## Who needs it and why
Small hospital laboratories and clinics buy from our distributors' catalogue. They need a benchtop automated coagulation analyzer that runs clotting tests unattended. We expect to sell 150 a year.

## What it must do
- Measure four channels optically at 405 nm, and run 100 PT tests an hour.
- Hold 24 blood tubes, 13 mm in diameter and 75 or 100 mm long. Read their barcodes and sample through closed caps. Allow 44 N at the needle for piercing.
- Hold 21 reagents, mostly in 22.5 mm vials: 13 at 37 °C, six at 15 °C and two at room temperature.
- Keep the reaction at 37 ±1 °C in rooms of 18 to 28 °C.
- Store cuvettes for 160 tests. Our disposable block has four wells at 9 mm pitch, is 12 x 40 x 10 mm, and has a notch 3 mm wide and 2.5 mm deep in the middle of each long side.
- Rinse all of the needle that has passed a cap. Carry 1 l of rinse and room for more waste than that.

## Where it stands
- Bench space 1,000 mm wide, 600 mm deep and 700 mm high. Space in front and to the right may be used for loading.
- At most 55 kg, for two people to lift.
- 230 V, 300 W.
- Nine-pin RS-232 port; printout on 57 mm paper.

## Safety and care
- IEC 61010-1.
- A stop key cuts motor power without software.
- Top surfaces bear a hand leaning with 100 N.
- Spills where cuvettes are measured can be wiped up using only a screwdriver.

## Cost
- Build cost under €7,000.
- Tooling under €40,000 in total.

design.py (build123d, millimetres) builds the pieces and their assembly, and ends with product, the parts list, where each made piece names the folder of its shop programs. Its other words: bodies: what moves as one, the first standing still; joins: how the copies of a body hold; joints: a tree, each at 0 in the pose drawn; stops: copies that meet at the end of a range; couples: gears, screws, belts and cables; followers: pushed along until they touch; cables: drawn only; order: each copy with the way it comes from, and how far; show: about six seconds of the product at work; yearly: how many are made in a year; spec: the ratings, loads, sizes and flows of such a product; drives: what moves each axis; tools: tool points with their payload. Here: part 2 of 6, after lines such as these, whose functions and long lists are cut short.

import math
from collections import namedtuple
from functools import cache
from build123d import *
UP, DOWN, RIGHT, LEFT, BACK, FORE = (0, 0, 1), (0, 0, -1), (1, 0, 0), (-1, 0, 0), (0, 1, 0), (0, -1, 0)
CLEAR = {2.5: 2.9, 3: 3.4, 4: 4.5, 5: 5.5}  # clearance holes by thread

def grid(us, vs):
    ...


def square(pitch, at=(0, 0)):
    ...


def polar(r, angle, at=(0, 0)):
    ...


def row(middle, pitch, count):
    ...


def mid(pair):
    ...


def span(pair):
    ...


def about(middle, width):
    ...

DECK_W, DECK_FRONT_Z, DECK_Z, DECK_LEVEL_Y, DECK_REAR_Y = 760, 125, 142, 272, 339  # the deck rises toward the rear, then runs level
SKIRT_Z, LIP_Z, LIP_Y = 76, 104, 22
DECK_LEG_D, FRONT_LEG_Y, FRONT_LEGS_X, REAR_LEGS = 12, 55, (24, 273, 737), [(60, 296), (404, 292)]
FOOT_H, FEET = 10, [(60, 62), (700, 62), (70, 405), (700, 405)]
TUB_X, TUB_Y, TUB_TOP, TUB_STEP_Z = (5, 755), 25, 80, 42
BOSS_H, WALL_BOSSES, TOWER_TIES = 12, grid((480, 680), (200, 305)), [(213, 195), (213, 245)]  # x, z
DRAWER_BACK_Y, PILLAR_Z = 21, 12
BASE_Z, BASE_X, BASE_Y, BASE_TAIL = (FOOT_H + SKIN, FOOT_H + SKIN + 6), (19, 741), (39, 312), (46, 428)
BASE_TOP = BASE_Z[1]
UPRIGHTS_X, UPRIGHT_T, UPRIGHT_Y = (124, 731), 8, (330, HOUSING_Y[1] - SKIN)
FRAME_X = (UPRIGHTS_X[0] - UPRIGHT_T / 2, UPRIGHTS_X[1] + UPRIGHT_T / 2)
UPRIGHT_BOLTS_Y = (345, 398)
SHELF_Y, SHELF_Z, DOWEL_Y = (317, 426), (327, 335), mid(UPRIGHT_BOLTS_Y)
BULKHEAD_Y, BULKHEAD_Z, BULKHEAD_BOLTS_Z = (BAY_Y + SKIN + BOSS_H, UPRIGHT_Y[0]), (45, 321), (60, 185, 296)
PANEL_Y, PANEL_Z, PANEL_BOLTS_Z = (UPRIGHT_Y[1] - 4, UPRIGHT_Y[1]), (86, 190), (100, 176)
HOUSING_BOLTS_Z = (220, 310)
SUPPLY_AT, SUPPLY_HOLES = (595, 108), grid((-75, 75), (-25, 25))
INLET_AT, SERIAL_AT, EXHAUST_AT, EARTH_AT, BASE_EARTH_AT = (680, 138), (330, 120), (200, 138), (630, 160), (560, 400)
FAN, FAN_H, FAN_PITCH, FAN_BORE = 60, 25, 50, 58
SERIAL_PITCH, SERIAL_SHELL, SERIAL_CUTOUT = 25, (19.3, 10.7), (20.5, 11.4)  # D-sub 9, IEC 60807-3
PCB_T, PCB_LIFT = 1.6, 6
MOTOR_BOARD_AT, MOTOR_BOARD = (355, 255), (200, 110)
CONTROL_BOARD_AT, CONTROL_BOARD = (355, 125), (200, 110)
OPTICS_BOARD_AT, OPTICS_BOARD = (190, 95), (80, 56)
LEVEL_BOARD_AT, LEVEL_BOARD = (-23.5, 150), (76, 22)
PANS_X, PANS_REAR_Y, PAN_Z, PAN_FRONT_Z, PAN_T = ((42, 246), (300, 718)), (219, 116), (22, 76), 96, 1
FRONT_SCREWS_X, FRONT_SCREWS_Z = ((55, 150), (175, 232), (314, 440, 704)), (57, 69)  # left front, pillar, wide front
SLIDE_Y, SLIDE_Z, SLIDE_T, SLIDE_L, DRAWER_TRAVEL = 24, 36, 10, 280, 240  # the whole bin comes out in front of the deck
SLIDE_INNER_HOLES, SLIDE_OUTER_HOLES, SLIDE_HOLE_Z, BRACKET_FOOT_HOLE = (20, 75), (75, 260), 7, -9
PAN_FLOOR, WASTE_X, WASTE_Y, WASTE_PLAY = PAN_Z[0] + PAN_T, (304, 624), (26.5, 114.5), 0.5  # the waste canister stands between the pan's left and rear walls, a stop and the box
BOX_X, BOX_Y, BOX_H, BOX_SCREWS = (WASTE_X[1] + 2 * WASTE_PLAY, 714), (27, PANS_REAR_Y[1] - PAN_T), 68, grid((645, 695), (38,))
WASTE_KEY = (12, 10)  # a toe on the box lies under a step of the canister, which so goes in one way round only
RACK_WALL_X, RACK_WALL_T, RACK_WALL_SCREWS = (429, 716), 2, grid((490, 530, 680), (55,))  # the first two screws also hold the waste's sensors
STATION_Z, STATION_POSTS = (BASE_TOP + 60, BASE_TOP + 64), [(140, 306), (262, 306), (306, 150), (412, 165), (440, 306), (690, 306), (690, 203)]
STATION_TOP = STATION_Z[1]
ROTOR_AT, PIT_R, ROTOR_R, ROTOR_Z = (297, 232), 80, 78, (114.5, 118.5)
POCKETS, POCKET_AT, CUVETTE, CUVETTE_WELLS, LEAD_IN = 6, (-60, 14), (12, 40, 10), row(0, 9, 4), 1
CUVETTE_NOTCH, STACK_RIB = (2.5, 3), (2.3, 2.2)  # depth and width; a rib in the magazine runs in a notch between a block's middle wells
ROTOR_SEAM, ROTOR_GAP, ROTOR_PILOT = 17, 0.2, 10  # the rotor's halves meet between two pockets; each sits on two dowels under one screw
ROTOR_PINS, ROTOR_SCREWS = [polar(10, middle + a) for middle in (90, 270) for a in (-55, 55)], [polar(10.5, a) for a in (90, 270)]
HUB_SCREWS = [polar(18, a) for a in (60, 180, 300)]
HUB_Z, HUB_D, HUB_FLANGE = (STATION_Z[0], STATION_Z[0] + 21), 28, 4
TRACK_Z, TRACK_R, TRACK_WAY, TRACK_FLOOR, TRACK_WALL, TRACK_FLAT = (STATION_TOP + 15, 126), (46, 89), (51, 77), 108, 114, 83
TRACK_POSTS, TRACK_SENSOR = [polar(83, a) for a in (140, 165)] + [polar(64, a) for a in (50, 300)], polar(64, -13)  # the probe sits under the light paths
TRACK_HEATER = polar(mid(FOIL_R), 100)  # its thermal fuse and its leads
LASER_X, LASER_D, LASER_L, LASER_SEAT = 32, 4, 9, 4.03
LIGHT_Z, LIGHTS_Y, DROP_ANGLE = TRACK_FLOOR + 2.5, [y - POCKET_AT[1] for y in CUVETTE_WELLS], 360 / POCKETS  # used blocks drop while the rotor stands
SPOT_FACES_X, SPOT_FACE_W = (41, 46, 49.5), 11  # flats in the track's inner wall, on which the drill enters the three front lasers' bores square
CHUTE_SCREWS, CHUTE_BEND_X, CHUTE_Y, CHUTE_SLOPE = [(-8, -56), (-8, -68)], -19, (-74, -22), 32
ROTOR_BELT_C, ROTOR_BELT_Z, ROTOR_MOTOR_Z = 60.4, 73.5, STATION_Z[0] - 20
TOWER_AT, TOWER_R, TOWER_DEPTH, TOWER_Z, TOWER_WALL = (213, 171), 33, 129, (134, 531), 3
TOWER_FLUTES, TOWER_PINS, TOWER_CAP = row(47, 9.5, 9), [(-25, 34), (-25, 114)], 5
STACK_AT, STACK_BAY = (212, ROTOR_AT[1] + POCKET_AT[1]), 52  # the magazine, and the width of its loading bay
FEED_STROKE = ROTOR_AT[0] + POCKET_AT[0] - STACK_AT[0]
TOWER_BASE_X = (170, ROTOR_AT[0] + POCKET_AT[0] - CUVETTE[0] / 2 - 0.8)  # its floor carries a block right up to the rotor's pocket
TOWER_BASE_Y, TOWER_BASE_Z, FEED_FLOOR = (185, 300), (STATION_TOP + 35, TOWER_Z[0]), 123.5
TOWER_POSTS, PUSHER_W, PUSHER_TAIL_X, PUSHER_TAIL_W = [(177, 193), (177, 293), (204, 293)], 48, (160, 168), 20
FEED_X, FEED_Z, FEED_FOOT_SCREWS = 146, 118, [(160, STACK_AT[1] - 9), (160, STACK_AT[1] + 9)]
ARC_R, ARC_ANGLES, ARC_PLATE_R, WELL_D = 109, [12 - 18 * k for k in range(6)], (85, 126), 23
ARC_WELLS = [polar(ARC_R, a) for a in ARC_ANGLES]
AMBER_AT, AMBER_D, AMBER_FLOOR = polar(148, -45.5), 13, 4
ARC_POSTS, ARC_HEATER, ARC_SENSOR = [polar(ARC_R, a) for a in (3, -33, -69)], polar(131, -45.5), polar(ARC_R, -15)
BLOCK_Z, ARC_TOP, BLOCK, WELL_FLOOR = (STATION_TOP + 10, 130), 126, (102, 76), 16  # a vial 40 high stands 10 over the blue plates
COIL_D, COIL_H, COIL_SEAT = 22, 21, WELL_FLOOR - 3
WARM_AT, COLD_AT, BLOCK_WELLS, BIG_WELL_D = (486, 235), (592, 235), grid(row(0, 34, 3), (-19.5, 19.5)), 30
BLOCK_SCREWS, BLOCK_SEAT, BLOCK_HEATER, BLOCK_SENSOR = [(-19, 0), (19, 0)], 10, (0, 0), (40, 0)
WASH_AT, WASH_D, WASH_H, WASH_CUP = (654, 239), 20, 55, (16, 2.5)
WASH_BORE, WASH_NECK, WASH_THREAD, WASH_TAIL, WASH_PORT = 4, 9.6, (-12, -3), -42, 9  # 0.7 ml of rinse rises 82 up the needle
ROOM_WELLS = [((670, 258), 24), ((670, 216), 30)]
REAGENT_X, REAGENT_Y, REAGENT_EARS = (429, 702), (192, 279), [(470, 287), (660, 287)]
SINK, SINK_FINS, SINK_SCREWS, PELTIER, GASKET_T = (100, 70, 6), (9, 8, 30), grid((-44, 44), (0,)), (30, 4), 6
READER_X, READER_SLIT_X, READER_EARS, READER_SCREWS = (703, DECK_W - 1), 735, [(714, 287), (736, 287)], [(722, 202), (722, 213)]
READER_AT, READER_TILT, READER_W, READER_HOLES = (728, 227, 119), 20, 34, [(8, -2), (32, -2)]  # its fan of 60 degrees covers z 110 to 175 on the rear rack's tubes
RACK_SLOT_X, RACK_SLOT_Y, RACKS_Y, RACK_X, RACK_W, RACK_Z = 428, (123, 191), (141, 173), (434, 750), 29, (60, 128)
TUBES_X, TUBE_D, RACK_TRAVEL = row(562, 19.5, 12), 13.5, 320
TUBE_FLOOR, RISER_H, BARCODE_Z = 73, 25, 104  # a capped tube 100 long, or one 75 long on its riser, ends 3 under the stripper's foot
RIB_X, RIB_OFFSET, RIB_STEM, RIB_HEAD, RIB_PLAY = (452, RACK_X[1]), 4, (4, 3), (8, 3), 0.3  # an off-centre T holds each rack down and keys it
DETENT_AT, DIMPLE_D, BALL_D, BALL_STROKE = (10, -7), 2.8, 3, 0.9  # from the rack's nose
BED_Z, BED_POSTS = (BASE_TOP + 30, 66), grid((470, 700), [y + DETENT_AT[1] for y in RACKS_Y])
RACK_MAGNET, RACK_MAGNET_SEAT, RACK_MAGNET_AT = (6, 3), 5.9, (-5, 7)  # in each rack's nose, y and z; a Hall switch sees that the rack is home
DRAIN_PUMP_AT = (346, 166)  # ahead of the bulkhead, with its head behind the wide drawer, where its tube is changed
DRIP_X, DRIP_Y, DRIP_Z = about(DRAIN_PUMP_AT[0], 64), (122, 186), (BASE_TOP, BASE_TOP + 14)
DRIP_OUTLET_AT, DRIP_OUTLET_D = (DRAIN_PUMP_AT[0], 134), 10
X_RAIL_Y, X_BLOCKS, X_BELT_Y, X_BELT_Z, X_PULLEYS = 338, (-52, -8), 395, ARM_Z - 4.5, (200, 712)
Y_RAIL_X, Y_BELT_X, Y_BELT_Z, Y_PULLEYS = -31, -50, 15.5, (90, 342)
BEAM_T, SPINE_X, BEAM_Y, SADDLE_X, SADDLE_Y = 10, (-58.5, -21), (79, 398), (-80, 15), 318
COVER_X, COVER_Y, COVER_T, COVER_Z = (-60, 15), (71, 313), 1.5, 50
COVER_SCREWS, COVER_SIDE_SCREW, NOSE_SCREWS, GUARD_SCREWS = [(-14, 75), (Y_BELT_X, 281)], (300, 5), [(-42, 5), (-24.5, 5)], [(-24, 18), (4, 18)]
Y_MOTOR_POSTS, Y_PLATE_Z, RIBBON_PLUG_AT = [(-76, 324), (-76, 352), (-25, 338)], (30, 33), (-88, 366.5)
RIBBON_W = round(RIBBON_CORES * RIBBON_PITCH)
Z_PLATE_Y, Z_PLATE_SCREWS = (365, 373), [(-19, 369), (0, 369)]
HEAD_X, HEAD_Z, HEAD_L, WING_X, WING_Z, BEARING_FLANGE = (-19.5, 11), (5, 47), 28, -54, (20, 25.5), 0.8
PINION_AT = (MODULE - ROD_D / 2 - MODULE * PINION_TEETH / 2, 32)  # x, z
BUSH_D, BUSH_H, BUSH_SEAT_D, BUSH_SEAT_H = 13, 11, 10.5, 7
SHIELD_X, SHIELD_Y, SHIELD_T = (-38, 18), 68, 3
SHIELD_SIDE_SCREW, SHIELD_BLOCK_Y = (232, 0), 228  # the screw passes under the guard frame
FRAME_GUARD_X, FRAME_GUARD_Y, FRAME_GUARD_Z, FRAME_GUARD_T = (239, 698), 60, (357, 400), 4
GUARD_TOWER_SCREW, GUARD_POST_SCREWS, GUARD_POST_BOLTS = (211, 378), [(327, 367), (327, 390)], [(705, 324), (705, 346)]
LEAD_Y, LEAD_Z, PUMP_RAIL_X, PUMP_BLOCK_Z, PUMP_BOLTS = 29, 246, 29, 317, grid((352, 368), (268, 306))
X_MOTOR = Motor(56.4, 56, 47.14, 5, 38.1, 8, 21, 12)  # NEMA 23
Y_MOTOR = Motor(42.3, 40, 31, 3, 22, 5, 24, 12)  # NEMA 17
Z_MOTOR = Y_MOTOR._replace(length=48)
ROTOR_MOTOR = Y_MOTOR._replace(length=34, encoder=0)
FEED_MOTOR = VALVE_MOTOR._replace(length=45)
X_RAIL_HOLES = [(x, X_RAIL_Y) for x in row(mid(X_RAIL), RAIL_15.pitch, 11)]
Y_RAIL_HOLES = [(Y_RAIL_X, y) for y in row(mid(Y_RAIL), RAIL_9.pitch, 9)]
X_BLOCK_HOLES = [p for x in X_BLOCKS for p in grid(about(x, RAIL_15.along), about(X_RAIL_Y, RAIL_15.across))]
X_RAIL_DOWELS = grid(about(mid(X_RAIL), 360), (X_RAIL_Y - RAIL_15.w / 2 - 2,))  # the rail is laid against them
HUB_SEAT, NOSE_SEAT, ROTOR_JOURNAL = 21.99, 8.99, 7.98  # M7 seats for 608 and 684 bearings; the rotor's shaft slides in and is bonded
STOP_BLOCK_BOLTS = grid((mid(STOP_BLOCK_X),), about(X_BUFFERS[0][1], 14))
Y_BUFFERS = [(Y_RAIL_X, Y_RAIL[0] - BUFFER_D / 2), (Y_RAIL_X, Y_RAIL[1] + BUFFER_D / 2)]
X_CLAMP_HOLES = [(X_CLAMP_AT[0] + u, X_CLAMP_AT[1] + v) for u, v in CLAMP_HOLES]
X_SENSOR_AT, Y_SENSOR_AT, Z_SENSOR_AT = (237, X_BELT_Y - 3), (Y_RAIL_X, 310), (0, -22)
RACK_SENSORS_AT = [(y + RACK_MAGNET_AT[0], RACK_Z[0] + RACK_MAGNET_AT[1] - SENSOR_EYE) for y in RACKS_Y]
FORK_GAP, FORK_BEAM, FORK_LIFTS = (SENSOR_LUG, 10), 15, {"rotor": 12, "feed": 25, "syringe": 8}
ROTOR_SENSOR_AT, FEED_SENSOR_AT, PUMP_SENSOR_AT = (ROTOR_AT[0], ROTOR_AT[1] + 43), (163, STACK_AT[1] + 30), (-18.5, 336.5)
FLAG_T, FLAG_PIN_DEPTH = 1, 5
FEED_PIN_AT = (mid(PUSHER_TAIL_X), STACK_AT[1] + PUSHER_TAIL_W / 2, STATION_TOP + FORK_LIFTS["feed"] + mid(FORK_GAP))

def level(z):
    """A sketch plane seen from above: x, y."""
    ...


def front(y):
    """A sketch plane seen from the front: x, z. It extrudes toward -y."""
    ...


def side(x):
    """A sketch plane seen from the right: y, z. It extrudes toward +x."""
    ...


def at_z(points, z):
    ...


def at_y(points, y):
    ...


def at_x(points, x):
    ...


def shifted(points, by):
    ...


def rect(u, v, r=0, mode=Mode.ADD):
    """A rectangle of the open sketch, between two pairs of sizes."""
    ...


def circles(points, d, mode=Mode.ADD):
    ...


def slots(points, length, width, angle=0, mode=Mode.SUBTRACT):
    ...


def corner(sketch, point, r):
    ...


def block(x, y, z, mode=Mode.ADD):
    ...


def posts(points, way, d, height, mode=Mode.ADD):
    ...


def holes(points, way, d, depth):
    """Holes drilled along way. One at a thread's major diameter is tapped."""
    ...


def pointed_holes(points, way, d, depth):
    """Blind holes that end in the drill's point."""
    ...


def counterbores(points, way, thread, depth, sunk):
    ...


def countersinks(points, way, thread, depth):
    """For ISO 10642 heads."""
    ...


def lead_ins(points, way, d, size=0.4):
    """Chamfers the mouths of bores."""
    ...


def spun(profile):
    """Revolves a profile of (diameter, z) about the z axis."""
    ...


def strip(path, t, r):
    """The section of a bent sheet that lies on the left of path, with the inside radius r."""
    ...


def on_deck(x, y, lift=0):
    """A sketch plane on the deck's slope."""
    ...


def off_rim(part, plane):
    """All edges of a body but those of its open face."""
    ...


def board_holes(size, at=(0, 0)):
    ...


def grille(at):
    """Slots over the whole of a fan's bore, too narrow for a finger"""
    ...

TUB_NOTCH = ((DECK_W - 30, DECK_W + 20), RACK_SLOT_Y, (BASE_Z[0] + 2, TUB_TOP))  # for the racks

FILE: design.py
def pan(k, rear_z, screws_x):
    (x0, x1), y0, y1, (z0, z1), inset = PANS_X[k], DRAWER_BACK_Y, PANS_REAR_Y[k], PAN_Z, 3 * PAN_T
    with BuildPart() as pan:
        extrude(front(y1 - inset) * strip([(x0, z1), (x0, z0), (x1, z0), (x1, z1)], PAN_T, PAN_T), amount=y1 - y0 - 2 * inset)
        extrude(side(x0 + inset) * strip([(y0, PAN_FRONT_Z), (y0, z0), (y1, z0), (y1, rear_z)], PAN_T, PAN_T), amount=x1 - x0 - 2 * inset)
        holes(at_x([(SLIDE_Y + y, SLIDE_Z) for y in SLIDE_INNER_HOLES], x0), RIGHT, CLEAR[3], x1 - x0)
        holes(at_y(grid(screws_x, FRONT_SCREWS_Z), y0), BACK, CLEAR[4], PAN_T)
    return pan.part


def make_left_pan():
    return pan(0, 50, FRONT_SCREWS_X[0] + FRONT_SCREWS_X[1])


def make_wide_pan():
    with BuildPart() as wide:
        add(pan(1, 50, FRONT_SCREWS_X[2]))
        holes(at_y(BOX_SCREWS, PANS_REAR_Y[1]), FORE, CLEAR[3], PAN_T)
    return wide.part


def make_canister_stop():  # keeps the waste canister back at its level sensor
    with BuildPart() as stop:
        block(about(mid(WASTE_X), 280), (DRAWER_BACK_Y + PAN_T, WASTE_Y[0] - WASTE_PLAY), (PAN_FLOOR + 3, PAN_FLOOR + 23))
    return stop.part


BIN_T, BIN_X, BIN_Y, BIN_H = 2, (PANS_X[0][0] + 3, PANS_X[0][1] - 3), (DRAWER_BACK_Y + 6, PANS_REAR_Y[0] - 3), 48


def bin_body(w, past=0):
    inset = w - past * math.tan(math.radians(5))
    with BuildPart() as body:
        with BuildSketch(level(BIN_H + past)):
            RectangleRounded(span(BIN_X) - 2 * inset, span(BIN_Y) - 2 * inset, 18 - inset)
        extrude(amount=w - BIN_H - past, taper=5)
        fillet(body.edges().group_by(Axis.Z)[0], 8 - w)
    return body.part


def make_cuvette_bin():
    with BuildPart() as tray:
        add(bin_body(0))
        add(bin_body(BIN_T), mode=Mode.SUBTRACT)
    return tray.part


def make_accessory_box():
    with BuildPart() as box:
        with BuildSketch(level(PAN_FLOOR)):
            rect(BOX_X, BOX_Y, 5)
        extrude(amount=BOX_H)
        offset(amount=-2, openings=box.faces().sort_by(Axis.Z)[-1])
        chamfer(box.edges().group_by(Axis.Z)[0], PAN_T)  # clears the pan's bend
        block((BOX_X[0] - WASTE_KEY[0], BOX_X[0] + 2), about(mid(BOX_Y), 60), (PAN_FLOOR, PAN_FLOOR + WASTE_KEY[1]))
        posts(at_y(BOX_SCREWS, BOX_Y[1]), FORE, 8, 9)
        holes(at_y(BOX_SCREWS, BOX_Y[1]), FORE, 2.3, 9)
    return box.part


def make_slide_bracket():
    half = span(SLIDE_OUTER_HOLES) / 2
    with BuildPart() as bracket:
        extrude(front(0) * strip([(-14, 0), (0, 0), (0, 29)], 1.5, 1.5), amount=half + 10, both=True)
        holes(at_x(grid((-half, half), (SLIDE_Z + SLIDE_HOLE_Z - BASE_TOP,)), 0), LEFT, CLEAR[3], 2)
        holes(at_z(grid((BRACKET_FOOT_HOLE,), (15 - half, half - 15)), 0), UP, CLEAR[3], 2)
    return bracket.part


SLIDES = [(x - way * SLIDE_T, way) for pan_x in PANS_X for x, way in zip(pan_x, (1, -1))]  # the outer rail's back, and the side that the drawer is on
BRACKET_Y = SLIDE_Y + mid(SLIDE_OUTER_HOLES)
BRACKET_FEET = [grid((x + way * BRACKET_FOOT_HOLE,), about(BRACKET_Y, span(SLIDE_OUTER_HOLES) - 30)) for x, way in SLIDES]
DECK_LEGS = grid(FRONT_LEGS_X, (FRONT_LEG_Y,))


# ---- Chassis
DRAIN_PUMP_SCREWS = grid(about(DRAIN_PUMP_AT[0], 48), DRAIN_PUMP_AT[1:])


def make_base_plate():
    with BuildPart() as plate:
        with BuildSketch(level(BASE_Z[0])) as plan:
            rect(BASE_X, BASE_Y)
            rect((BASE_TAIL[0], BASE_X[1]), (BASE_Y[0], BASE_TAIL[1]))
            fillet(plan.vertices(), 10)
            circles([COLD_AT], FAN_BORE, Mode.SUBTRACT)
            circles([DRIP_OUTLET_AT], DRIP_OUTLET_D + 1, Mode.SUBTRACT)
            circles(FEET + STATION_POSTS + BED_POSTS + square(FAN_PITCH, COLD_AT) + [BASE_EARTH_AT], 4, Mode.SUBTRACT)
            circles(sum(BRACKET_FEET, []) + DRAIN_PUMP_SCREWS, 3, Mode.SUBTRACT)
        extrude(amount=span(BASE_Z))
        countersinks(at_z(grid(UPRIGHTS_X, UPRIGHT_BOLTS_Y), BASE_Z[0]), UP, 5, span(BASE_Z))
        countersinks(at_z(DECK_LEGS + REAR_LEGS, BASE_Z[0]), UP, 4, span(BASE_Z))
    return plate.part


def make_drip_tray():  # under the drain pump; it leads a split tube's leak out under the machine's front
    wall = 2
    with BuildPart() as tray:
        with BuildSketch(level(DRIP_Z[0])):
            rect(DRIP_X, DRIP_Y, 5)
        extrude(amount=span(DRIP_Z))
        offset(amount=-wall, openings=tray.faces().sort_by(Axis.Z)[-1])
        for x, y in DRAIN_PUMP_SCREWS:  # pads for the pump's ears
            block(about(x, 14), about(y, 16), DRIP_Z)
        holes(at_z(DRAIN_PUMP_SCREWS, DRIP_Z[0]), UP, CLEAR[3], span(DRIP_Z))
        posts(at_z([DRIP_OUTLET_AT], DRIP_Z[0]), DOWN, DRIP_OUTLET_D, DRIP_Z[0] - FOOT_H + 2)
        holes(at_z([DRIP_OUTLET_AT], DRIP_Z[1]), DOWN, DRIP_OUTLET_D - 2 * wall, DRIP_Z[1])
    return tray.part


def make_upright():
    (y0, y1), top, foot = UPRIGHT_Y, SHELF_Z[0], UPRIGHT_BOLTS_Y[1] + 14
    with BuildPart() as upright:
        with BuildSketch(side(-UPRIGHT_T / 2)):
            Polygon((y0, BASE_TOP), (foot, BASE_TOP), (foot, PANEL_Z[0] - 20), (y1 - 14, PANEL_Z[0]), (PANEL_Y[0], PANEL_Z[0]), (PANEL_Y[0], PANEL_Z[1] + 1), (y1, PANEL_Z[1] + 1), (y1, top), (y0, top), align=None)
            slots([(mid(UPRIGHT_Y), 170)], 130, 56, 90)
            circles(PUMP_BOLTS, 4, Mode.SUBTRACT)
        extrude(amount=UPRIGHT_T)
        holes(at_z(grid((0,), UPRIGHT_BOLTS_Y), BASE_TOP), UP, 5, 14)
        holes(at_z(grid((0,), UPRIGHT_BOLTS_Y), top), DOWN, 5, 12)
        pointed_holes([(0, DOWEL_Y, top)], DOWN, 3.98, 9)
        holes(at_y(grid((0,), BULKHEAD_BOLTS_Z), y0), BACK, 4, 11)
        holes(at_y(grid((0,), PANEL_BOLTS_Z), PANEL_Y[0]), FORE, 4, 11)
        holes(at_y(grid((0,), HOUSING_BOLTS_Z), y1), FORE, 4, 11)
    return upright.part


BULKHEAD_BOLTS = grid(UPRIGHTS_X, BULKHEAD_BOLTS_Z)
BOARD_POSTS = board_holes(MOTOR_BOARD, MOTOR_BOARD_AT) + board_holes(CONTROL_BOARD, CONTROL_BOARD_AT) + board_holes(OPTICS_BOARD, OPTICS_BOARD_AT)
BOARD_SUPPORTS = [p for x, z in (MOTOR_BOARD_AT, CONTROL_BOARD_AT) for p in grid(row(x, 48, 3), about(z, 78))]  # behind the rows of plugs


def make_bulkhead():
    with BuildPart() as plate:
        with BuildSketch(front(BULKHEAD_Y[1])):
            rect(FRAME_X, BULKHEAD_Z, 3)
            circles(BULKHEAD_BOLTS + WALL_BOSSES + TOWER_TIES + shifted(SUPPLY_HOLES, SUPPLY_AT), CLEAR[4], Mode.SUBTRACT)
            circles(BOARD_POSTS, 4.2, Mode.SUBTRACT)  # self-clinching standoffs M3
        extrude(amount=span(BULKHEAD_Y))
    return plate.part


INLET_SCREWS, SERIAL_SCREWS = grid(about(INLET_AT[0], 40), INLET_AT[1:]), grid(about(SERIAL_AT[0], SERIAL_PITCH), SERIAL_AT[1:])


def make_connector_panel():
    with BuildPart() as panel:
        with BuildSketch(front(PANEL_Y[1])):
            rect((FRAME_X[0] - 3, FRAME_X[1] + 3), PANEL_Z, 3)
            circles(grid(UPRIGHTS_X, PANEL_BOLTS_Z), CLEAR[4], Mode.SUBTRACT)
            rect(about(INLET_AT[0], 27.5), about(INLET_AT[1], 47.5), 2, Mode.SUBTRACT)  # IEC 60320 C14 inlet with switch and fuse
            rect(*map(about, SERIAL_AT, SERIAL_CUTOUT), 1, Mode.SUBTRACT)  # D-sub 9
            slots([SERIAL_AT], SERIAL_PITCH + CLEAR[3], CLEAR[3])
            add(grille(EXHAUST_AT), mode=Mode.SUBTRACT)
            circles(INLET_SCREWS, 3, Mode.SUBTRACT)
            circles(square(FAN_PITCH, EXHAUST_AT) + [EARTH_AT], 4, Mode.SUBTRACT)
        extrude(amount=span(PANEL_Y))
    return panel.part


RIBBON_SLOT_AT = (470, RIBBON_PLUG_AT[1])


def make_cross_member():
    with BuildPart() as shelf:
        with BuildSketch(level(SHELF_Z[0])):
            rect((FRAME_X[0] - 3, FRAME_X[1] + 3), SHELF_Y, 3)
            circles(grid(UPRIGHTS_X, UPRIGHT_BOLTS_Y) + GUARD_POST_BOLTS + STOP_BLOCK_BOLTS, CLEAR[5], Mode.SUBTRACT)
            circles(X_RAIL_HOLES + [X_SENSOR_AT], 3, Mode.SUBTRACT)
            circles(grid(UPRIGHTS_X, (DOWEL_Y,)), 4.05, Mode.SUBTRACT)
            circles(X_RAIL_DOWELS, 3.98, Mode.SUBTRACT)
            circles([(X_PULLEYS[0], X_BELT_Y)], X_MOTOR.pilot + 0.1, Mode.SUBTRACT)  # NEMA 23
            circles(square(X_MOTOR.pitch, (X_PULLEYS[0], X_BELT_Y)), 5, Mode.SUBTRACT)
            slots([(X_PULLEYS[1], X_BELT_Y)], 13, CLEAR[5])  # the idler slides here to tension the belt
            slots([RIBBON_SLOT_AT], RIBBON_W + 8, 12, 90)  # passes the ribbon's socket
        extrude(amount=span(SHELF_Z))
    return shelf.part


def bare_board(size, mounts):
    with BuildPart() as board:
        with BuildSketch():
            RectangleRounded(*size, 2)
            circles(mounts, 3.2, Mode.SUBTRACT)
        extrude(amount=PCB_T)
    return board.part


LEVEL_BOARD_HOLES = [(x, 4) for x in about(0, LEVEL_BOARD[0] - 10)]


def make_motor_board():
    return bare_board(MOTOR_BOARD, board_holes(MOTOR_BOARD))


def make_control_board():
    return bare_board(CONTROL_BOARD, board_holes(CONTROL_BOARD))


def make_optics_board():
    return bare_board(OPTICS_BOARD, board_holes(OPTICS_BOARD))


def make_level_board():
    return bare_board(LEVEL_BOARD, LEVEL_BOARD_HOLES)


# ---- Cuvette station
ROTOR_MOTOR_AT = (ROTOR_AT[0] + ROTOR_BELT_C, ROTOR_AT[1])
WARM_POSTS = shifted(BLOCK_SCREWS, WARM_AT)
LEADS = LASER_LEAD_AT, DIODE_LEAD_AT, TRACK_LEAD_AT, FEED_LEAD_AT, COIL_LEAD_AT, READER_LEAD_AT, DRAIN_LEAD_AT = (325, 201), (387, 256), (350, 266), (150, 280), (421, 224), (728, 269), (414, 148)
LEAD_D = 12
LEAD_HOLES = [*LEADS, *shifted([TRACK_HEATER, ARC_HEATER, ARC_SENSOR], ROTOR_AT), *shifted([BLOCK_HEATER, BLOCK_SENSOR], WARM_AT)]


def make_station_plate():
    with BuildPart() as plate:
        with BuildSketch(level(STATION_Z[0])) as plan:
            Polygon((130, 184), (200, 184), (200, 228), (260, 228), (260, 120), (425, 120), (425, 193), (746, 193), (746, 316), (130, 316), align=None)
            fillet(plan.vertices(), 4)
            circles(STATION_POSTS, CLEAR[4], Mode.SUBTRACT)
            circles(TOWER_POSTS, 4, Mode.SUBTRACT)
            circles(shifted(HUB_SCREWS + TRACK_POSTS + ARC_POSTS, ROTOR_AT) + WARM_POSTS + shifted(SINK_SCREWS, COLD_AT), 3, Mode.SUBTRACT)
            circles(FEED_FOOT_SCREWS + REAGENT_EARS + READER_EARS + READER_SCREWS + [ROTOR_SENSOR_AT, FEED_SENSOR_AT], 3, Mode.SUBTRACT)
            circles([ROTOR_AT], HUB_D + 0.2, Mode.SUBTRACT)
            circles([ROTOR_MOTOR_AT] + LEAD_HOLES, LEAD_D, Mode.SUBTRACT)
            slots(square(ROTOR_MOTOR.pitch, ROTOR_MOTOR_AT), 7, CLEAR[3] + 0.2)  # the motor slides to tension the belt
            rect(about(COLD_AT[0], 72), about(COLD_AT[1], SINK[1] + 2), 1, Mode.SUBTRACT)
            circles([REAR_LEGS[1]], DECK_LEG_D + 4, Mode.SUBTRACT)
            circles([WASH_AT], 12.4, Mode.SUBTRACT)
        extrude(amount=span(STATION_Z))
    return plate.part


def make_rotor_hub():
    h, flange = span(HUB_Z), span(STATION_Z)
    with BuildPart() as hub:  # two seats for 608 bearings
        spun([(HUB_SEAT, 0.5), (HUB_SEAT + 1, 0), (HUB_D - 1, 0), (HUB_D, 0.5), (HUB_D, flange), (44, flange), (44, flange + HUB_FLANGE), (HUB_D, flange + HUB_FLANGE), (HUB_D, h), (HUB_SEAT + 1, h), (HUB_SEAT, h - 0.5), (HUB_SEAT, h - 7), (19, h - 7), (19, 7), (HUB_SEAT, 7)])
        holes(at_z(HUB_SCREWS, flange), UP, CLEAR[3], HUB_FLANGE)
    return hub.part


ROTOR_SHAFT_Z, FLAG_TAP = ROTOR_BELT_Z - 11.5, 7.5


def make_rotor_shaft():
    seat, top = HUB_Z[1] - ROTOR_SHAFT_Z, ROTOR_Z[0] - ROTOR_SHAFT_Z
    with BuildPart() as shaft:
        spun([(0, 0), (7, 0), (ROTOR_JOURNAL, 0.5), (ROTOR_JOURNAL, seat), (11, seat), (11, top - 5), (28, top - 5), (28, top), (ROTOR_PILOT, top), (ROTOR_PILOT, top + 3), (ROTOR_PILOT - 1, top + 3.5), (0, top + 3.5)])
        holes(at_z(ROTOR_SCREWS, top), DOWN, 3, 5)
        holes(at_z(ROTOR_PINS, top), DOWN, 3.98, 5)
        holes([(0, 0, 0)], UP, 3, FLAG_TAP)
    return shaft.part


def make_rotor_flag():  # turned to its fork with a pocket on the light paths, then screwed tight
    with BuildPart() as flag:
        with BuildSketch():
            Circle(7)
            rect((-3, 3), (0, ROTOR_SENSOR_AT[1] - ROTOR_AT[1] - FORK_BEAM + 3), 1)
            Circle(CLEAR[3] / 2, mode=Mode.SUBTRACT)
        extrude(amount=FLAG_T)
    return flag.part


def cuvette_pocket():
    with BuildSketch() as pocket:
        RectangleRounded(CUVETTE[0] + 1, CUVETTE[1] + 1, 1.6)
    return pocket.sketch


def rotor_pockets():
    return [Rot(0, 0, -ROTOR_SEAM - 360 * k / POCKETS) * Pos(*POCKET_AT) * cuvette_pocket() for k in range(POCKETS // 2)]


def make_rotor():  # one of two halves: turned away from the tower, each lifts straight out, and the track can be wiped
    with BuildPart() as rotor:
        with BuildSketch():
            Circle(ROTOR_R)
            rect((-ROTOR_R, ROTOR_R), (ROTOR_GAP / 2, ROTOR_R), mode=Mode.INTERSECT)
            Circle((ROTOR_PILOT + 2 * ROTOR_GAP) / 2, mode=Mode.SUBTRACT)
            circles(ROTOR_PINS[:2], 4.05, Mode.SUBTRACT)
            circles(ROTOR_SCREWS[:1], CLEAR[3], Mode.SUBTRACT)
            add(rotor_pockets(), mode=Mode.SUBTRACT)
        extrude(amount=span(ROTOR_Z))
        for pocket in rotor_pockets():
            extrude(level(span(ROTOR_Z) - LEAD_IN) * pocket, amount=LEAD_IN, taper=-45, mode=Mode.SUBTRACT)
    return rotor.part


def make_optics_ring():
    floor, wall, top = [z - TRACK_Z[0] for z in (TRACK_FLOOR, TRACK_WALL, TRACK_Z[1])]
    with BuildPart() as ring:
        spun([(2 * r, z) for r, z in [(0, 0), (TRACK_R[1], 0), (TRACK_R[1], top), (PIT_R, top), (PIT_R, wall), (TRACK_WAY[1], wall), (TRACK_WAY[1], floor), (TRACK_WAY[0], floor), (TRACK_WAY[0], wall), (0, wall)]])
        with BuildSketch() as bore:
            Circle(TRACK_R[0])
            rect((LASER_X, 100), (-100, 100), mode=Mode.SUBTRACT)  # the lasers' collars bear on this flat
            fillet(bore.vertices().group_by(Axis.X)[-1], 3.2)
        extrude(amount=wall, mode=Mode.SUBTRACT)
        block((-100, -45), (-100, 100), (wall, top), Mode.SUBTRACT)  # passes under the tower
        block((TRACK_FLAT, 100), (-100, 100), (0, top), Mode.SUBTRACT)
        with BuildSketch():
            with Locations(Rot(0, 0, DROP_ANGLE)):  # used blocks fall through here
                rect(about(POCKET_AT[0], CUVETTE[0] + 3), about(POCKET_AT[1], CUVETTE[1] + 3), 3.2)
        extrude(amount=floor, mode=Mode.SUBTRACT)
        with BuildSketch(level(floor)):
            for x, y in zip(SPOT_FACES_X, LIGHTS_Y):
                rect((x, mid(TRACK_WAY)), about(y, SPOT_FACE_W), 3.2)
        extrude(amount=wall - floor, mode=Mode.SUBTRACT)
        holes(at_x(grid(LIGHTS_Y, (LIGHT_Z - TRACK_Z[0],)), TRACK_FLAT), LEFT, LASER_SEAT, TRACK_FLAT - LASER_X)  # four light paths
        counterbores(at_z(TRACK_POSTS[:2], wall), DOWN, 3, wall, wall - floor + 5)
        counterbores(at_z(TRACK_POSTS[2:], floor), DOWN, 3, floor, 5)
        holes(at_z(CHUTE_SCREWS + [TRACK_SENSOR], 0), UP, 3, 6.5)
    return ring.part


def make_chute():
    with BuildPart() as chute:
        bend = (CHUTE_BEND_X, 0)
        extrude(front(CHUTE_Y[1]) * strip([(CHUTE_SCREWS[0][0] + 6, 0), bend, polar(45, 180 + CHUTE_SLOPE, bend)], 1, 1), amount=span(CHUTE_Y))
        holes(at_z(CHUTE_SCREWS, 0), DOWN, CLEAR[3], 1)
    return chute.part


def tower_outline():
    with BuildSketch() as outline:
        Circle(TOWER_R)
        rect((-TOWER_R, TOWER_R), (0, TOWER_DEPTH))
        fillet(outline.vertices().group_by(Axis.Y)[-1], 1.5)
        slots([(-TOWER_R - 0.2, y) for y in TOWER_FLUTES], 6, 3.4, 90)
    return outline.sketch


STACK = (STACK_AT[0] - TOWER_AT[0], STACK_AT[1] - TOWER_AT[1])  # in the tower
STACK_X, STACK_Y, BAY_SIDES = about(STACK[0], CUVETTE[0] + 1), about(STACK[1], CUVETTE[1] + 2), about(STACK[1], STACK_BAY)  # longer than a block's diagonal, so none can wedge
LIPS_Y, MOUTH_Y = about(STACK[1], CUVETTE[1] - 6), about(STACK[1], STACK_BAY - 4)


def tower_section():
    inner = TOWER_R - TOWER_WALL
    with BuildSketch() as void:
        Circle(inner)
        rect((-inner, inner), (0, TOWER_DEPTH - 5))
        rect((-TOWER_R, 1 - inner), (-TOWER_R, TOWER_DEPTH), mode=Mode.SUBTRACT)
        rect((STACK_X[0] - TOWER_WALL, TOWER_R), about(STACK[1], STACK_BAY + 2 * TOWER_WALL), 2, Mode.SUBTRACT)
        rect((0, TOWER_R), about(STACK[1], STACK_BAY + 2 * TOWER_WALL), mode=Mode.SUBTRACT)
        slots(shifted(TOWER_PINS, (-3, 0)), 15, 9)
    with BuildSketch() as section:
        add(tower_outline())
        add(void.sketch, mode=Mode.SUBTRACT)
        rect(STACK_X, STACK_Y, 1, Mode.SUBTRACT)
        rect((STACK_X[0] - 1, STACK_X[0] + STACK_RIB[0]), about(STACK[1], STACK_RIB[1]), 0.5)  # keeps each block centred and level
        rect((STACK[0], TOWER_R), LIPS_Y, mode=Mode.SUBTRACT)  # two lips keep the stack
        rect((STACK_X[1] + 2.5, inner), BAY_SIDES, 1, Mode.SUBTRACT)
        rect((inner - 5, TOWER_R + 1), MOUTH_Y, mode=Mode.SUBTRACT)
    return section.sketch


GUARD_SEAT = ((FRAME_GUARD_X[0] - TOWER_AT[0] - 0.3, TOWER_R + 1), (-TOWER_R - 10, 5), (FRAME_GUARD_Z[0] - TOWER_Z[0] - 0.5, FRAME_GUARD_Z[1] - TOWER_Z[0] + 0.5))


def guard_seat():
    """The guard frame enters the tower here."""
    with BuildSketch() as seat:
        rect(GUARD_SEAT[1], GUARD_SEAT[2], 3.2)
    return seat.sketch


def make_tower():
    with BuildPart() as tower:
        extrude(tower_section(), amount=span(TOWER_Z))
        extrude(side(GUARD_SEAT[0][0]) * guard_seat(), amount=span(GUARD_SEAT[0]), mode=Mode.SUBTRACT)
        holes(at_x(shifted([GUARD_TOWER_SCREW], (-TOWER_AT[1], -TOWER_Z[0])), TOWER_R), LEFT, CLEAR[4], TOWER_WALL + 1)
        holes(at_y(shifted(TOWER_TIES, (-TOWER_AT[0], -TOWER_Z[0])), TOWER_DEPTH), FORE, 4, 6)
        pointed_holes(at_z(TOWER_PINS, 0), UP, 4.05, 10)
        pointed_holes(at_z(TOWER_PINS, span(TOWER_Z)), DOWN, 3.98, 14)
    return tower.part


CAP_LEAD_IN, CAP_PIN_DEPTH = 3, 3.5

CAP_SLOT = (5.5, 4.05)  # the cap is pressed onto the front dowel; the rear one clocks it in a slot, which takes up the scatter of their distance


def cap_mouths():
    """Over the magazine, between its lips, and over the loading bay."""
    mouths = []
    for x, y, r in ((STACK_X, about(STACK[1], CUVETTE[1] + 0.6), 1.7), ((STACK_X[0] + 1, TOWER_R + 20), LIPS_Y, 1.7), ((STACK_X[1] + 7.5, TOWER_R + 20), MOUTH_Y, 4.5)):
        with BuildSketch() as mouth:
            rect(x, y, r)
        mouths.append(mouth.sketch)
    return mouths


def make_tower_cap():
    with BuildPart() as cap:
        extrude(tower_outline(), amount=TOWER_CAP)
        for mouth in cap_mouths():
            extrude(mouth, amount=TOWER_CAP, mode=Mode.SUBTRACT)
            extrude(level(TOWER_CAP - CAP_LEAD_IN) * mouth, amount=CAP_LEAD_IN, taper=-45, mode=Mode.SUBTRACT)  # leads the blocks onto the magazine's rib
        holes(at_z(TOWER_PINS[:1], 0), UP, 3.98, CAP_PIN_DEPTH)
        with BuildSketch():
            slots(TOWER_PINS[1:], *CAP_SLOT, 90, Mode.ADD)
        extrude(amount=CAP_PIN_DEPTH, mode=Mode.SUBTRACT)
    return cap.part


def make_tower_base():
    with BuildPart() as base:
        with BuildSketch(level(TOWER_BASE_Z[0])):
            rect(TOWER_BASE_X, TOWER_BASE_Y, 3)
            rect((TOWER_BASE_X[0] - 10, PUSHER_TAIL_X[1] + FEED_STROKE), about(STACK_AT[1], PUSHER_TAIL_W + 4), 3.2, Mode.SUBTRACT)  # for the pusher's tail
            circles(shifted(TOWER_PINS, TOWER_AT), 3.98, Mode.SUBTRACT)
        extrude(amount=span(TOWER_BASE_Z))
        block(TOWER_BASE_X, about(STACK_AT[1], PUSHER_W + 0.4), (FEED_FLOOR, TOWER_Z[0]), Mode.SUBTRACT)
        counterbores(at_z(TOWER_POSTS, TOWER_Z[0]), DOWN, 4, span(TOWER_BASE_Z), 5)
    return base.part


def make_pusher():
    tail, h = [x - STACK_AT[0] for x in PUSHER_TAIL_X], CUVETTE[2] - 0.3
    with BuildPart() as pusher:
        with BuildSketch():
            rect((tail[0], CUVETTE[0] / 2 + 4), about(0, PUSHER_W), 1.5)
            add(cuvette_pocket(), mode=Mode.SUBTRACT)  # takes the lowest block, and keeps it upright as it drops into the rotor
        extrude(amount=h)
        extrude(level(h - LEAD_IN) * cuvette_pocket(), amount=LEAD_IN, taper=-45, mode=Mode.SUBTRACT)
        block(tail, about(0, PUSHER_TAIL_W), (FEED_PIN_AT[2] - 5 - FEED_FLOOR, 0))
        pointed_holes([(mid(tail), PUSHER_TAIL_W / 2, FEED_PIN_AT[2] - FEED_FLOOR)], FORE, 3.9, FLAG_PIN_DEPTH)
        countersinks([(tail[1], 0, FEED_Z - FEED_FLOOR)], LEFT, 3, span(tail))
    return pusher.part


def make_feed_bracket():
    height = FEED_Z - STATION_TOP
    with BuildPart() as bracket:
        extrude(front(0) * strip([(0, height + 16), (0, 0), (21, 0)], 2, 2), amount=17, both=True)
        holes([(0, 0, height)], RIGHT, FEED_MOTOR.pilot + 0.2, 2)  # NEMA 11
        holes(at_x(square(FEED_MOTOR.pitch, (0, height)), 0), RIGHT, CLEAR[2.5], 2)
        holes(at_z(shifted(FEED_FOOT_SCREWS, (-FEED_X, -STACK_AT[1])), 0), UP, CLEAR[3], 2)
    return bracket.part


# ---- Reagents and samples
def make_arc_block():
    h = ARC_TOP - BLOCK_Z[0]
    with BuildPart() as arc:
        with BuildSketch() as plan:
            SlotArc(Edge.make_three_point_arc(ARC_WELLS[0], ARC_WELLS[2], ARC_WELLS[-1]), 30)
            SlotCenterPoint(ARC_HEATER, AMBER_AT, 22)
            fillet(plan.vertices().sort_by_distance((*ARC_HEATER, 0))[:2], 9)
        extrude(amount=h)
        holes(at_z(ARC_WELLS, h), DOWN, WELL_D, h - WELL_FLOOR)  # 22.5 mm reagent vials
        holes(at_z([AMBER_AT], h), DOWN, AMBER_D, h - AMBER_FLOOR)
        holes(at_z(ARC_WELLS[1:5], 0), UP, COIL_D + 0.1, COIL_SEAT)
        counterbores(at_z(ARC_POSTS, h), DOWN, 3, h, h - BLOCK_SEAT)
        holes(at_z([ARC_HEATER], 0), UP, 6.1, 22)
        holes(at_z([ARC_SENSOR], 0), UP, 3, 6.5)
    return arc.part


def well_block(heated):
    h = span(BLOCK_Z)
    with BuildPart() as wells:
        with BuildSketch():
            RectangleRounded(*BLOCK, 4)
        extrude(amount=h)
        holes(at_z(BLOCK_WELLS, h), DOWN, WELL_D, h - WELL_FLOOR)  # 22.5 mm reagent vials
        counterbores(at_z(BLOCK_SCREWS, h), DOWN, 3, h, h - BLOCK_SEAT)
        holes(at_z([BLOCK_SENSOR], 0 if heated else h), UP if heated else DOWN, 3, 6.5)
        if heated:
            holes(at_z(BLOCK_WELLS[1:2], h), DOWN, BIG_WELL_D, h - WELL_FLOOR)
            holes(at_z([BLOCK_HEATER], 0), UP, 6.1, 22)
            holes(at_z(BLOCK_WELLS, 0), UP, COIL_D + 0.1, COIL_SEAT)
    return wells.part


def make_warm_block():
    return well_block(True)


def make_cold_block():
    return well_block(False)


def make_cold_gasket():  # keeps damp air off the cooler; squeezed by a third, also over its leads
    with BuildPart() as foam:
        with BuildSketch():
            RectangleRounded(76, SINK[1], 3)
            Rectangle(PELTIER[0] + 1, PELTIER[0] + 1, mode=Mode.SUBTRACT)
            slots([(0, 0)], span([p[0] for p in BLOCK_SCREWS]) + 6, 6)
        extrude(amount=GASKET_T)
    return foam.part


def sink_section():
    count, pitch, depth = SINK_FINS
    with BuildSketch() as section:
        rect(about(0, SINK[0]), (0, SINK[2]))
        for x in row(0, pitch, count):
            Polygon((x - 0.9, -depth), (x + 0.9, -depth), (x + 1.4, 0), (x - 1.4, 0), align=None)
    return section.sketch


def make_heat_sink():
    with BuildPart() as sink:
        extrude(front(0) * sink_section(), amount=SINK[1] / 2, both=True)
        holes(at_z(SINK_SCREWS, 0), UP, CLEAR[3], SINK[2])
        holes(at_z(BLOCK_SCREWS, 0), UP, 3, SINK[2])
    return sink.part


def make_fan_shroud():  # the fan draws its air along the fins and blows it out under the machine
    top = STATION_TOP - SINK_FINS[2] - 0.5 - BASE_TOP
    with BuildPart() as shroud:
        with BuildSketch():
            RectangleRounded(FAN + 4.6, FAN + 4.6, 6)
            RectangleRounded(FAN + 0.6, FAN + 0.6, 4, mode=Mode.SUBTRACT)
        extrude(amount=top - 2)
        with BuildSketch(level(top - 2)):
            RectangleRounded(SINK[1], SINK[1], 3)
            RectangleRounded(FAN, 44, 4, mode=Mode.SUBTRACT)
        extrude(amount=2)
        block(about(0, 8), (0, FAN), (0, 8), Mode.SUBTRACT)  # for the fan's leads
    return shroud.part


def reagent_openings(mode):
    circles(shifted(BLOCK_WELLS, WARM_AT) + shifted(BLOCK_WELLS, COLD_AT), WELL_D + 1, mode)
    circles(shifted(BLOCK_WELLS[1:2], WARM_AT), BIG_WELL_D + 1, mode)
    circles([WASH_AT], WASH_D + 1, mode)
    for at, d in ROOM_WELLS:
        circles([at], d, mode)


def ears(points, y):
    """Lugs behind a cover, under the wall."""
    for x, _ in points:
        block(about(x, 14), (y - 1, y + 14), (STATION_TOP, STATION_TOP + 4))
    holes(at_z(points, STATION_TOP), UP, CLEAR[3], 4)


def make_reagent_housing():
    wall = 2.5
    with BuildPart() as housing:
        block(REAGENT_X, REAGENT_Y, (STATION_TOP, DECK_Z + 5))
        split(bisect_by=on_deck(0, 0, -2), keep=Keep.BOTTOM)
        with BuildPart(mode=Mode.SUBTRACT):
            block((REAGENT_X[0] + wall, REAGENT_X[1] - wall), (REAGENT_Y[0] + wall, REAGENT_Y[1] - wall), (STATION_TOP, DECK_Z + 5))
            split(bisect_by=on_deck(0, 0, -2 - wall), keep=Keep.BOTTOM)
            block(about(mid((WARM_AT[0], COLD_AT[0])), 2), REAGENT_Y, (STATION_TOP, DECK_Z + 5), Mode.SUBTRACT)  # parts warm from cold
            for at, d in ROOM_WELLS:
                posts(at_z([at], BLOCK_Z[0] + WELL_FLOOR - 3), UP, d + 4, 60, Mode.SUBTRACT)
        with BuildSketch(level(BLOCK_Z[0] + WELL_FLOOR)):
            reagent_openings(Mode.ADD)
        extrude(amount=60, mode=Mode.SUBTRACT)
        ears(REAGENT_EARS, REAGENT_Y[1])
        block(about(COLD_AT[0] + 27, 42), (REAGENT_Y[1] - wall, REAGENT_Y[1]), (STATION_TOP, STATION_TOP + 12), Mode.SUBTRACT)  # for the leads
        block((REAGENT_X[0], REAGENT_X[0] + wall), about(COIL_LEAD_AT[1] - 8, 12), (STATION_TOP, STATION_TOP + 10), Mode.SUBTRACT)
    return housing.part


def make_reagent_plate():
    with BuildPart() as plate:
        with BuildSketch():
            rect((REAGENT_X[0] + 1, REAGENT_X[1] - 1), (REAGENT_Y[0] + 3, REAGENT_Y[1] - 1), 2)
            reagent_openings(Mode.SUBTRACT)
        extrude(amount=1)
    return plate.part


def make_wash_well():  # the needle fills the bore from its foot with rinse, and the drain pump empties it
    (tip, relief), (cup, rim), port = WASH_THREAD, WASH_CUP, WASH_TAIL + WASH_PORT
    funnel = (cup - WASH_BORE) / 2 * math.tan(math.radians(20))
    with BuildPart() as well:  # an M12 stem, with an M6 port in its end
        spun([(6, WASH_TAIL), (WASH_NECK, WASH_TAIL), (WASH_NECK, tip), (12, tip + 1.2), (12, relief), (WASH_NECK, relief), (WASH_NECK, 0), (WASH_D, 0), (WASH_D, WASH_H),
              (cup, WASH_H), (cup, WASH_H - rim), (WASH_BORE, WASH_H - rim - funnel), (WASH_BORE, port + 2.3), (5, port + 2), (5, port), (6, port)])
    return well.part


def make_reader_cover():
    wall, y = 2.5, REAGENT_Y
    with BuildPart() as cover:
        block(READER_X, y, (SKIRT_Z, DECK_Z + 5))
        split(bisect_by=on_deck(0, 0, -0.5), keep=Keep.BOTTOM)
        fillet([e for e in off_rim(cover.part, level(SKIRT_Z)) if e.center().X > READER_X[0] + 1 and e.center().Y < y[1] - 1], 3.5)
        with BuildPart(mode=Mode.SUBTRACT):
            block((READER_X[0] + wall, READER_X[1] - wall), (y[0] + wall, y[1] - wall), (SKIRT_Z, DECK_Z))
            split(bisect_by=on_deck(0, 0, -0.5 - wall), keep=Keep.BOTTOM)
        block((READER_X[0], TUB_X[1] + 1), y, (SKIRT_Z, STATION_TOP), Mode.SUBTRACT)
        block(about(READER_SLIT_X, 3), (y[0], y[0] + 20), (STATION_TOP + 8, DECK_Z), Mode.SUBTRACT)  # the reader looks out here
        ears(READER_EARS, y[1])
    return cover.part


READER, READER_BRACKET_T = Location(READER_AT, (-READER_TILT, 0, 0)), 2
READER_SIDE_SCREWS = [tuple((READER * Pos(0, *hole)).position)[1:] for hole in READER_HOLES]


def make_reader_bracket():
    t, y, top = READER_BRACKET_T, about(mid([p[1] for p in READER_SCREWS]), 23), READER_AT[2] + 2
    x = READER_AT[0] - READER_W / 2 - t
    with BuildPart() as bracket:
        block((x, x + t), (y[0], READER_SIDE_SCREWS[1][0] + 7), (STATION_TOP + 2 * t + 1, top))
        extrude(front(y[1]) * strip([(x, top), (x, STATION_TOP), (READER_SCREWS[0][0] + 7, STATION_TOP)], t, t), amount=span(y))
        holes(at_x(READER_SIDE_SCREWS, x), RIGHT, CLEAR[3], t)
        holes(at_z(READER_SCREWS, STATION_TOP), UP, CLEAR[3], t)
    return bracket.part


BED_END_SCREWS = grid(RACKS_Y, (mid((BED_Z[0], RACK_Z[0])),))
DETENTS = shifted(grid(RACK_X[:1], RACKS_Y), DETENT_AT)


def make_rack_bed():
    with BuildPart() as bed:
        block((RACK_SLOT_X + 1, RACK_X[1]), (RACK_SLOT_Y[0] + 1, RACK_SLOT_Y[1] - 1), BED_Z)
        with BuildSketch(level(RACK_Z[0])):
            for y in RACKS_Y:
                rect((RACK_X[0], RACK_X[1] + 20), about(y, RACK_W + 0.6), 5.5)
        extrude(amount=span(BED_Z), mode=Mode.SUBTRACT)
        for y in RACKS_Y:
            block(RIB_X, about(y + RIB_OFFSET, RIB_STEM[0]), (RACK_Z[0], RACK_Z[0] + RIB_STEM[1]))
            with BuildSketch(level(RACK_Z[0] + RIB_STEM[1])):
                half = [(RIB_X[0], RIB_HEAD[0] / 2), (RIB_X[1] - 10, RIB_HEAD[0] / 2), (RIB_X[1], RIB_STEM[0] / 2)]  # its end leads the rack on
                Polygon(*shifted([(u, -v) for u, v in half] + half[::-1], (0, y + RIB_OFFSET)), align=None)
            extrude(amount=RIB_HEAD[1])
        counterbores(at_z(BED_POSTS, RACK_Z[0]), DOWN, 4, RACK_Z[0] - BED_Z[0], 5)
        holes(at_z(DETENTS, RACK_Z[0]), DOWN, 5, RACK_Z[0] - BED_Z[0])
        holes(at_y(RACK_WALL_SCREWS, RACK_SLOT_Y[0] + 1), BACK, 3, 9)
        holes(at_x(BED_END_SCREWS, RACK_X[1]), LEFT, 3, 11)
        holes(at_x(RACK_SENSORS_AT, RACK_SLOT_X + 1), RIGHT, 3, 10)
    return bed.part


def make_bed_end():
    with BuildPart() as plate:
        with BuildSketch(side(RACK_X[1])):
            rect((RACK_SLOT_Y[0] + 1, RACK_SLOT_Y[1] - 1), (TUB_NOTCH[2][0] + 0.5, RACK_Z[0] - 0.3), 1.5)
        extrude(amount=3)
        countersinks(at_x(BED_END_SCREWS, RACK_X[1] + 3), LEFT, 3, 3)
    return plate.part


WINDOW_DEPTH = RACK_W / 2 - 4


def rack_windows():
    """The barcodes are read through these."""
    with BuildSketch() as windows:
        slots([(x - RACK_X[0], span(RACK_Z)) for x in TUBES_X], 2 * (RACK_Z[1] - BARCODE_Z), 8, 90, Mode.ADD)
    return windows.sketch


def rack_outline():
    with BuildSketch() as plan:
        rect((0, span(RACK_X)), about(0, RACK_W))
        fillet(plan.vertices().group_by(Axis.X)[0], 6)
        fillet(plan.vertices().group_by(Axis.X)[-1], 13)
    return plan.sketch


T_MOUTH_W, T_SLOT_W, T_SLOT_Z = RIB_STEM[0] + 2 * RIB_PLAY, RIB_HEAD[0] + 2 * RIB_PLAY, (RIB_STEM[1] - RIB_PLAY, RIB_STEM[1] + RIB_HEAD[1] + RIB_PLAY)


def make_sample_rack():
    length, h, tubes = span(RACK_X), span(RACK_Z), [(x - RACK_X[0], 0) for x in TUBES_X]
    with BuildPart() as rack:
        extrude(rack_outline(), amount=h)
        chamfer(rack.edges().group_by(Axis.Z)[0], LEAD_IN)  # rides over the detent's ball
        block((0, length), about(RIB_OFFSET, T_MOUTH_W), (0, T_SLOT_Z[1]), Mode.SUBTRACT)
        block((0, length), about(RIB_OFFSET, T_SLOT_W), T_SLOT_Z, Mode.SUBTRACT)
        lead_ins(at_z([DETENT_AT], 0), UP, 0, DIMPLE_D / 2)
        pointed_holes(at_x([RACK_MAGNET_AT], 0), RIGHT, RACK_MAGNET_SEAT, RACK_MAGNET[1] + 1)
        holes(at_z(tubes, h), DOWN, TUBE_D, RACK_Z[1] - TUBE_FLOOR)  # 13 mm blood tubes, ISO 6710
        with BuildSketch(level(h)):
            with Locations(*tubes):
                RectangleRounded(15.5, 17, 3.2)
        extrude(amount=-4, mode=Mode.SUBTRACT)
        holes([(length - RACK_W / 2, 0, h)], DOWN, 22, 30)  # for a finger
        extrude(front(RACK_W / 2) * rack_windows(), amount=WINDOW_DEPTH, mode=Mode.SUBTRACT)
    return rack.part


# ---- Arm
LEVEL_POSTS = [(LEVEL_BOARD_AT[0] - v, LEVEL_BOARD_AT[1] - u) for u, v in LEVEL_BOARD_HOLES]
SHIELD_BLOCK_AT = (SHIELD_X[0] + SHIELD_T + 5, SHIELD_BLOCK_Y + 5)
SHIELD_BLOCK_SCREW, BEAM_LEAD_AT = (SHIELD_BLOCK_Y - 4, -8), (-38, 300)


def make_beam():
    with BuildPart() as beam:
        with BuildSketch() as plan:
            rect(SPINE_X, BEAM_Y)
            rect(SADDLE_X, (SADDLE_Y, BEAM_Y[1]), 3)
            for x in SPINE_X:
                corner(plan, (x, SADDLE_Y), 4.5)
            circles(Y_RAIL_HOLES + Y_MOTOR_POSTS + [COVER_SCREWS[1], Y_SENSOR_AT], 3, Mode.SUBTRACT)
            circles(Y_BUFFERS, 4, Mode.SUBTRACT)
            circles([(Y_BELT_X, Y_PULLEYS[1]), BEAM_LEAD_AT], 7, Mode.SUBTRACT)
            slots([(Y_BELT_X, Y_PULLEYS[0] + 1)], 9, CLEAR[3], 90)  # the idler slides here to tension the belt
        extrude(amount=BEAM_T)
        counterbores(at_z(X_BLOCK_HOLES + X_CLAMP_HOLES, BEAM_T), DOWN, 3, BEAM_T, 5.5)
        countersinks(at_z(Z_PLATE_SCREWS, 0), UP, 4, BEAM_T)
        holes(at_z(LEVEL_POSTS + [SHIELD_BLOCK_AT], 0), UP, 3, 7.5)
        holes(at_y(NOSE_SCREWS, BEAM_Y[0]), BACK, 3, 9)
        holes(at_x([COVER_SIDE_SCREW], SPINE_X[0]), RIGHT, 3, 9)
    return beam.part


def make_nose_plate():
    with BuildPart() as plate:
        with BuildSketch(front(BEAM_Y[0])) as outline:
            rect((COVER_X[0] + COVER_T + 0.2, COVER_X[1] - SHIELD_T), (0, COVER_Z))
            fillet(outline.vertices().group_by(Axis.Y)[-1], 5)
            circles(GUARD_SCREWS, 3, Mode.SUBTRACT)
        extrude(amount=BEAM_Y[0] - COVER_Y[0])
        holes(at_y([PINION_AT], BEAM_Y[0]), FORE, NOSE_SEAT, 4)
        holes(at_y([PINION_AT], BEAM_Y[0]), FORE, 7, 8)
        lead_ins(at_y([PINION_AT], BEAM_Y[0]), FORE, NOSE_SEAT)
        countersinks(at_y(NOSE_SCREWS, COVER_Y[0]), BACK, 3, 8)
        holes(at_z(COVER_SCREWS[:1], COVER_Z), DOWN, 3, 8)
    return plate.part


def make_beam_cover():
    top = COVER_Z + COVER_T
    with BuildPart() as cover:
        extrude(front(COVER_Y[1]) * strip([(COVER_X[1], 1), (COVER_X[1], top), (COVER_X[0], top), (COVER_X[0], 1)], COVER_T, 3), amount=span(COVER_Y))
        with BuildSketch(level(top)):
            slots([(0, COVER_Y[1])], 2 * (COVER_Y[1] - 89), BUSH_D + 1, 90, Mode.ADD)
            circles(COVER_SCREWS, CLEAR[3])
        extrude(amount=-COVER_T, mode=Mode.SUBTRACT)
        block((COVER_X[1] - 6, COVER_X[1]), (COVER_Y[0], COVER_Y[0] + 3.5), (0, top), Mode.SUBTRACT)  # clears the shield's bend
        block((COVER_X[1] - COVER_T, COVER_X[1]), about(SHIELD_SIDE_SCREW[0], 20), (SHIELD_SIDE_SCREW[1] - 6, 1))
        holes(at_x([SHIELD_SIDE_SCREW], COVER_X[1]), LEFT, 4.2, COVER_T)  # self-clinching nut M3
        holes(at_x([COVER_SIDE_SCREW], COVER_X[0]), RIGHT, CLEAR[3], COVER_T)
    return cover.part


def make_y_motor_plate():
    at = (Y_BELT_X, Y_PULLEYS[1])
    with BuildPart() as plate:
        with BuildSketch() as plan:
            rect((SADDLE_X[0] - 2, Y_BELT_X + 21), (SADDLE_Y + 1, Z_PLATE_Y[0] - 1))
            rect((Y_BELT_X, Y_MOTOR_POSTS[2][0] + 6), about(Y_MOTOR_POSTS[2][1], 16))
            rect((RIBBON_PLUG_AT[0] - 7, SADDLE_X[0] + 8), about(RIBBON_PLUG_AT[1], RIBBON_W + 27))
            fillet(plan.vertices(), 2)
            circles([at], Y_MOTOR.pilot + 0.2, Mode.SUBTRACT)  # NEMA 17
            circles(square(Y_MOTOR.pitch, at) + Y_MOTOR_POSTS, CLEAR[3], Mode.SUBTRACT)
            circles(PLUG_SCREWS, 3, Mode.SUBTRACT)
        extrude(amount=span(Y_PLATE_Z))
    return plate.part


PLUG_SCREWS = grid(RIBBON_PLUG_AT[:1], about(RIBBON_PLUG_AT[1], RIBBON_W + 16))


def make_z_motor_plate():
    with BuildPart() as plate:
        with BuildSketch(front(Z_PLATE_Y[1])):
            rect(about(PINION_AT[0], 45), (BEAM_T, PINION_AT[1] + 22), 2)
            circles([PINION_AT], Z_MOTOR.pilot + 0.1, Mode.SUBTRACT)  # NEMA 17
            circles(square(Z_MOTOR.pitch, PINION_AT), CLEAR[3], Mode.SUBTRACT)
        extrude(amount=span(Z_PLATE_Y))
        holes(at_z(Z_PLATE_SCREWS, BEAM_T), UP, 4, 9)
    return plate.part


BUSH_MOUTHS = [((0, 0, HEAD_Z[1]), DOWN), ((0, 0, HEAD_Z[0]), UP)]
BEARING_MOUTHS = [((PINION_AT[0], way[1] * -HEAD_L / 2, PINION_AT[1]), way) for way in (FORE, BACK)]
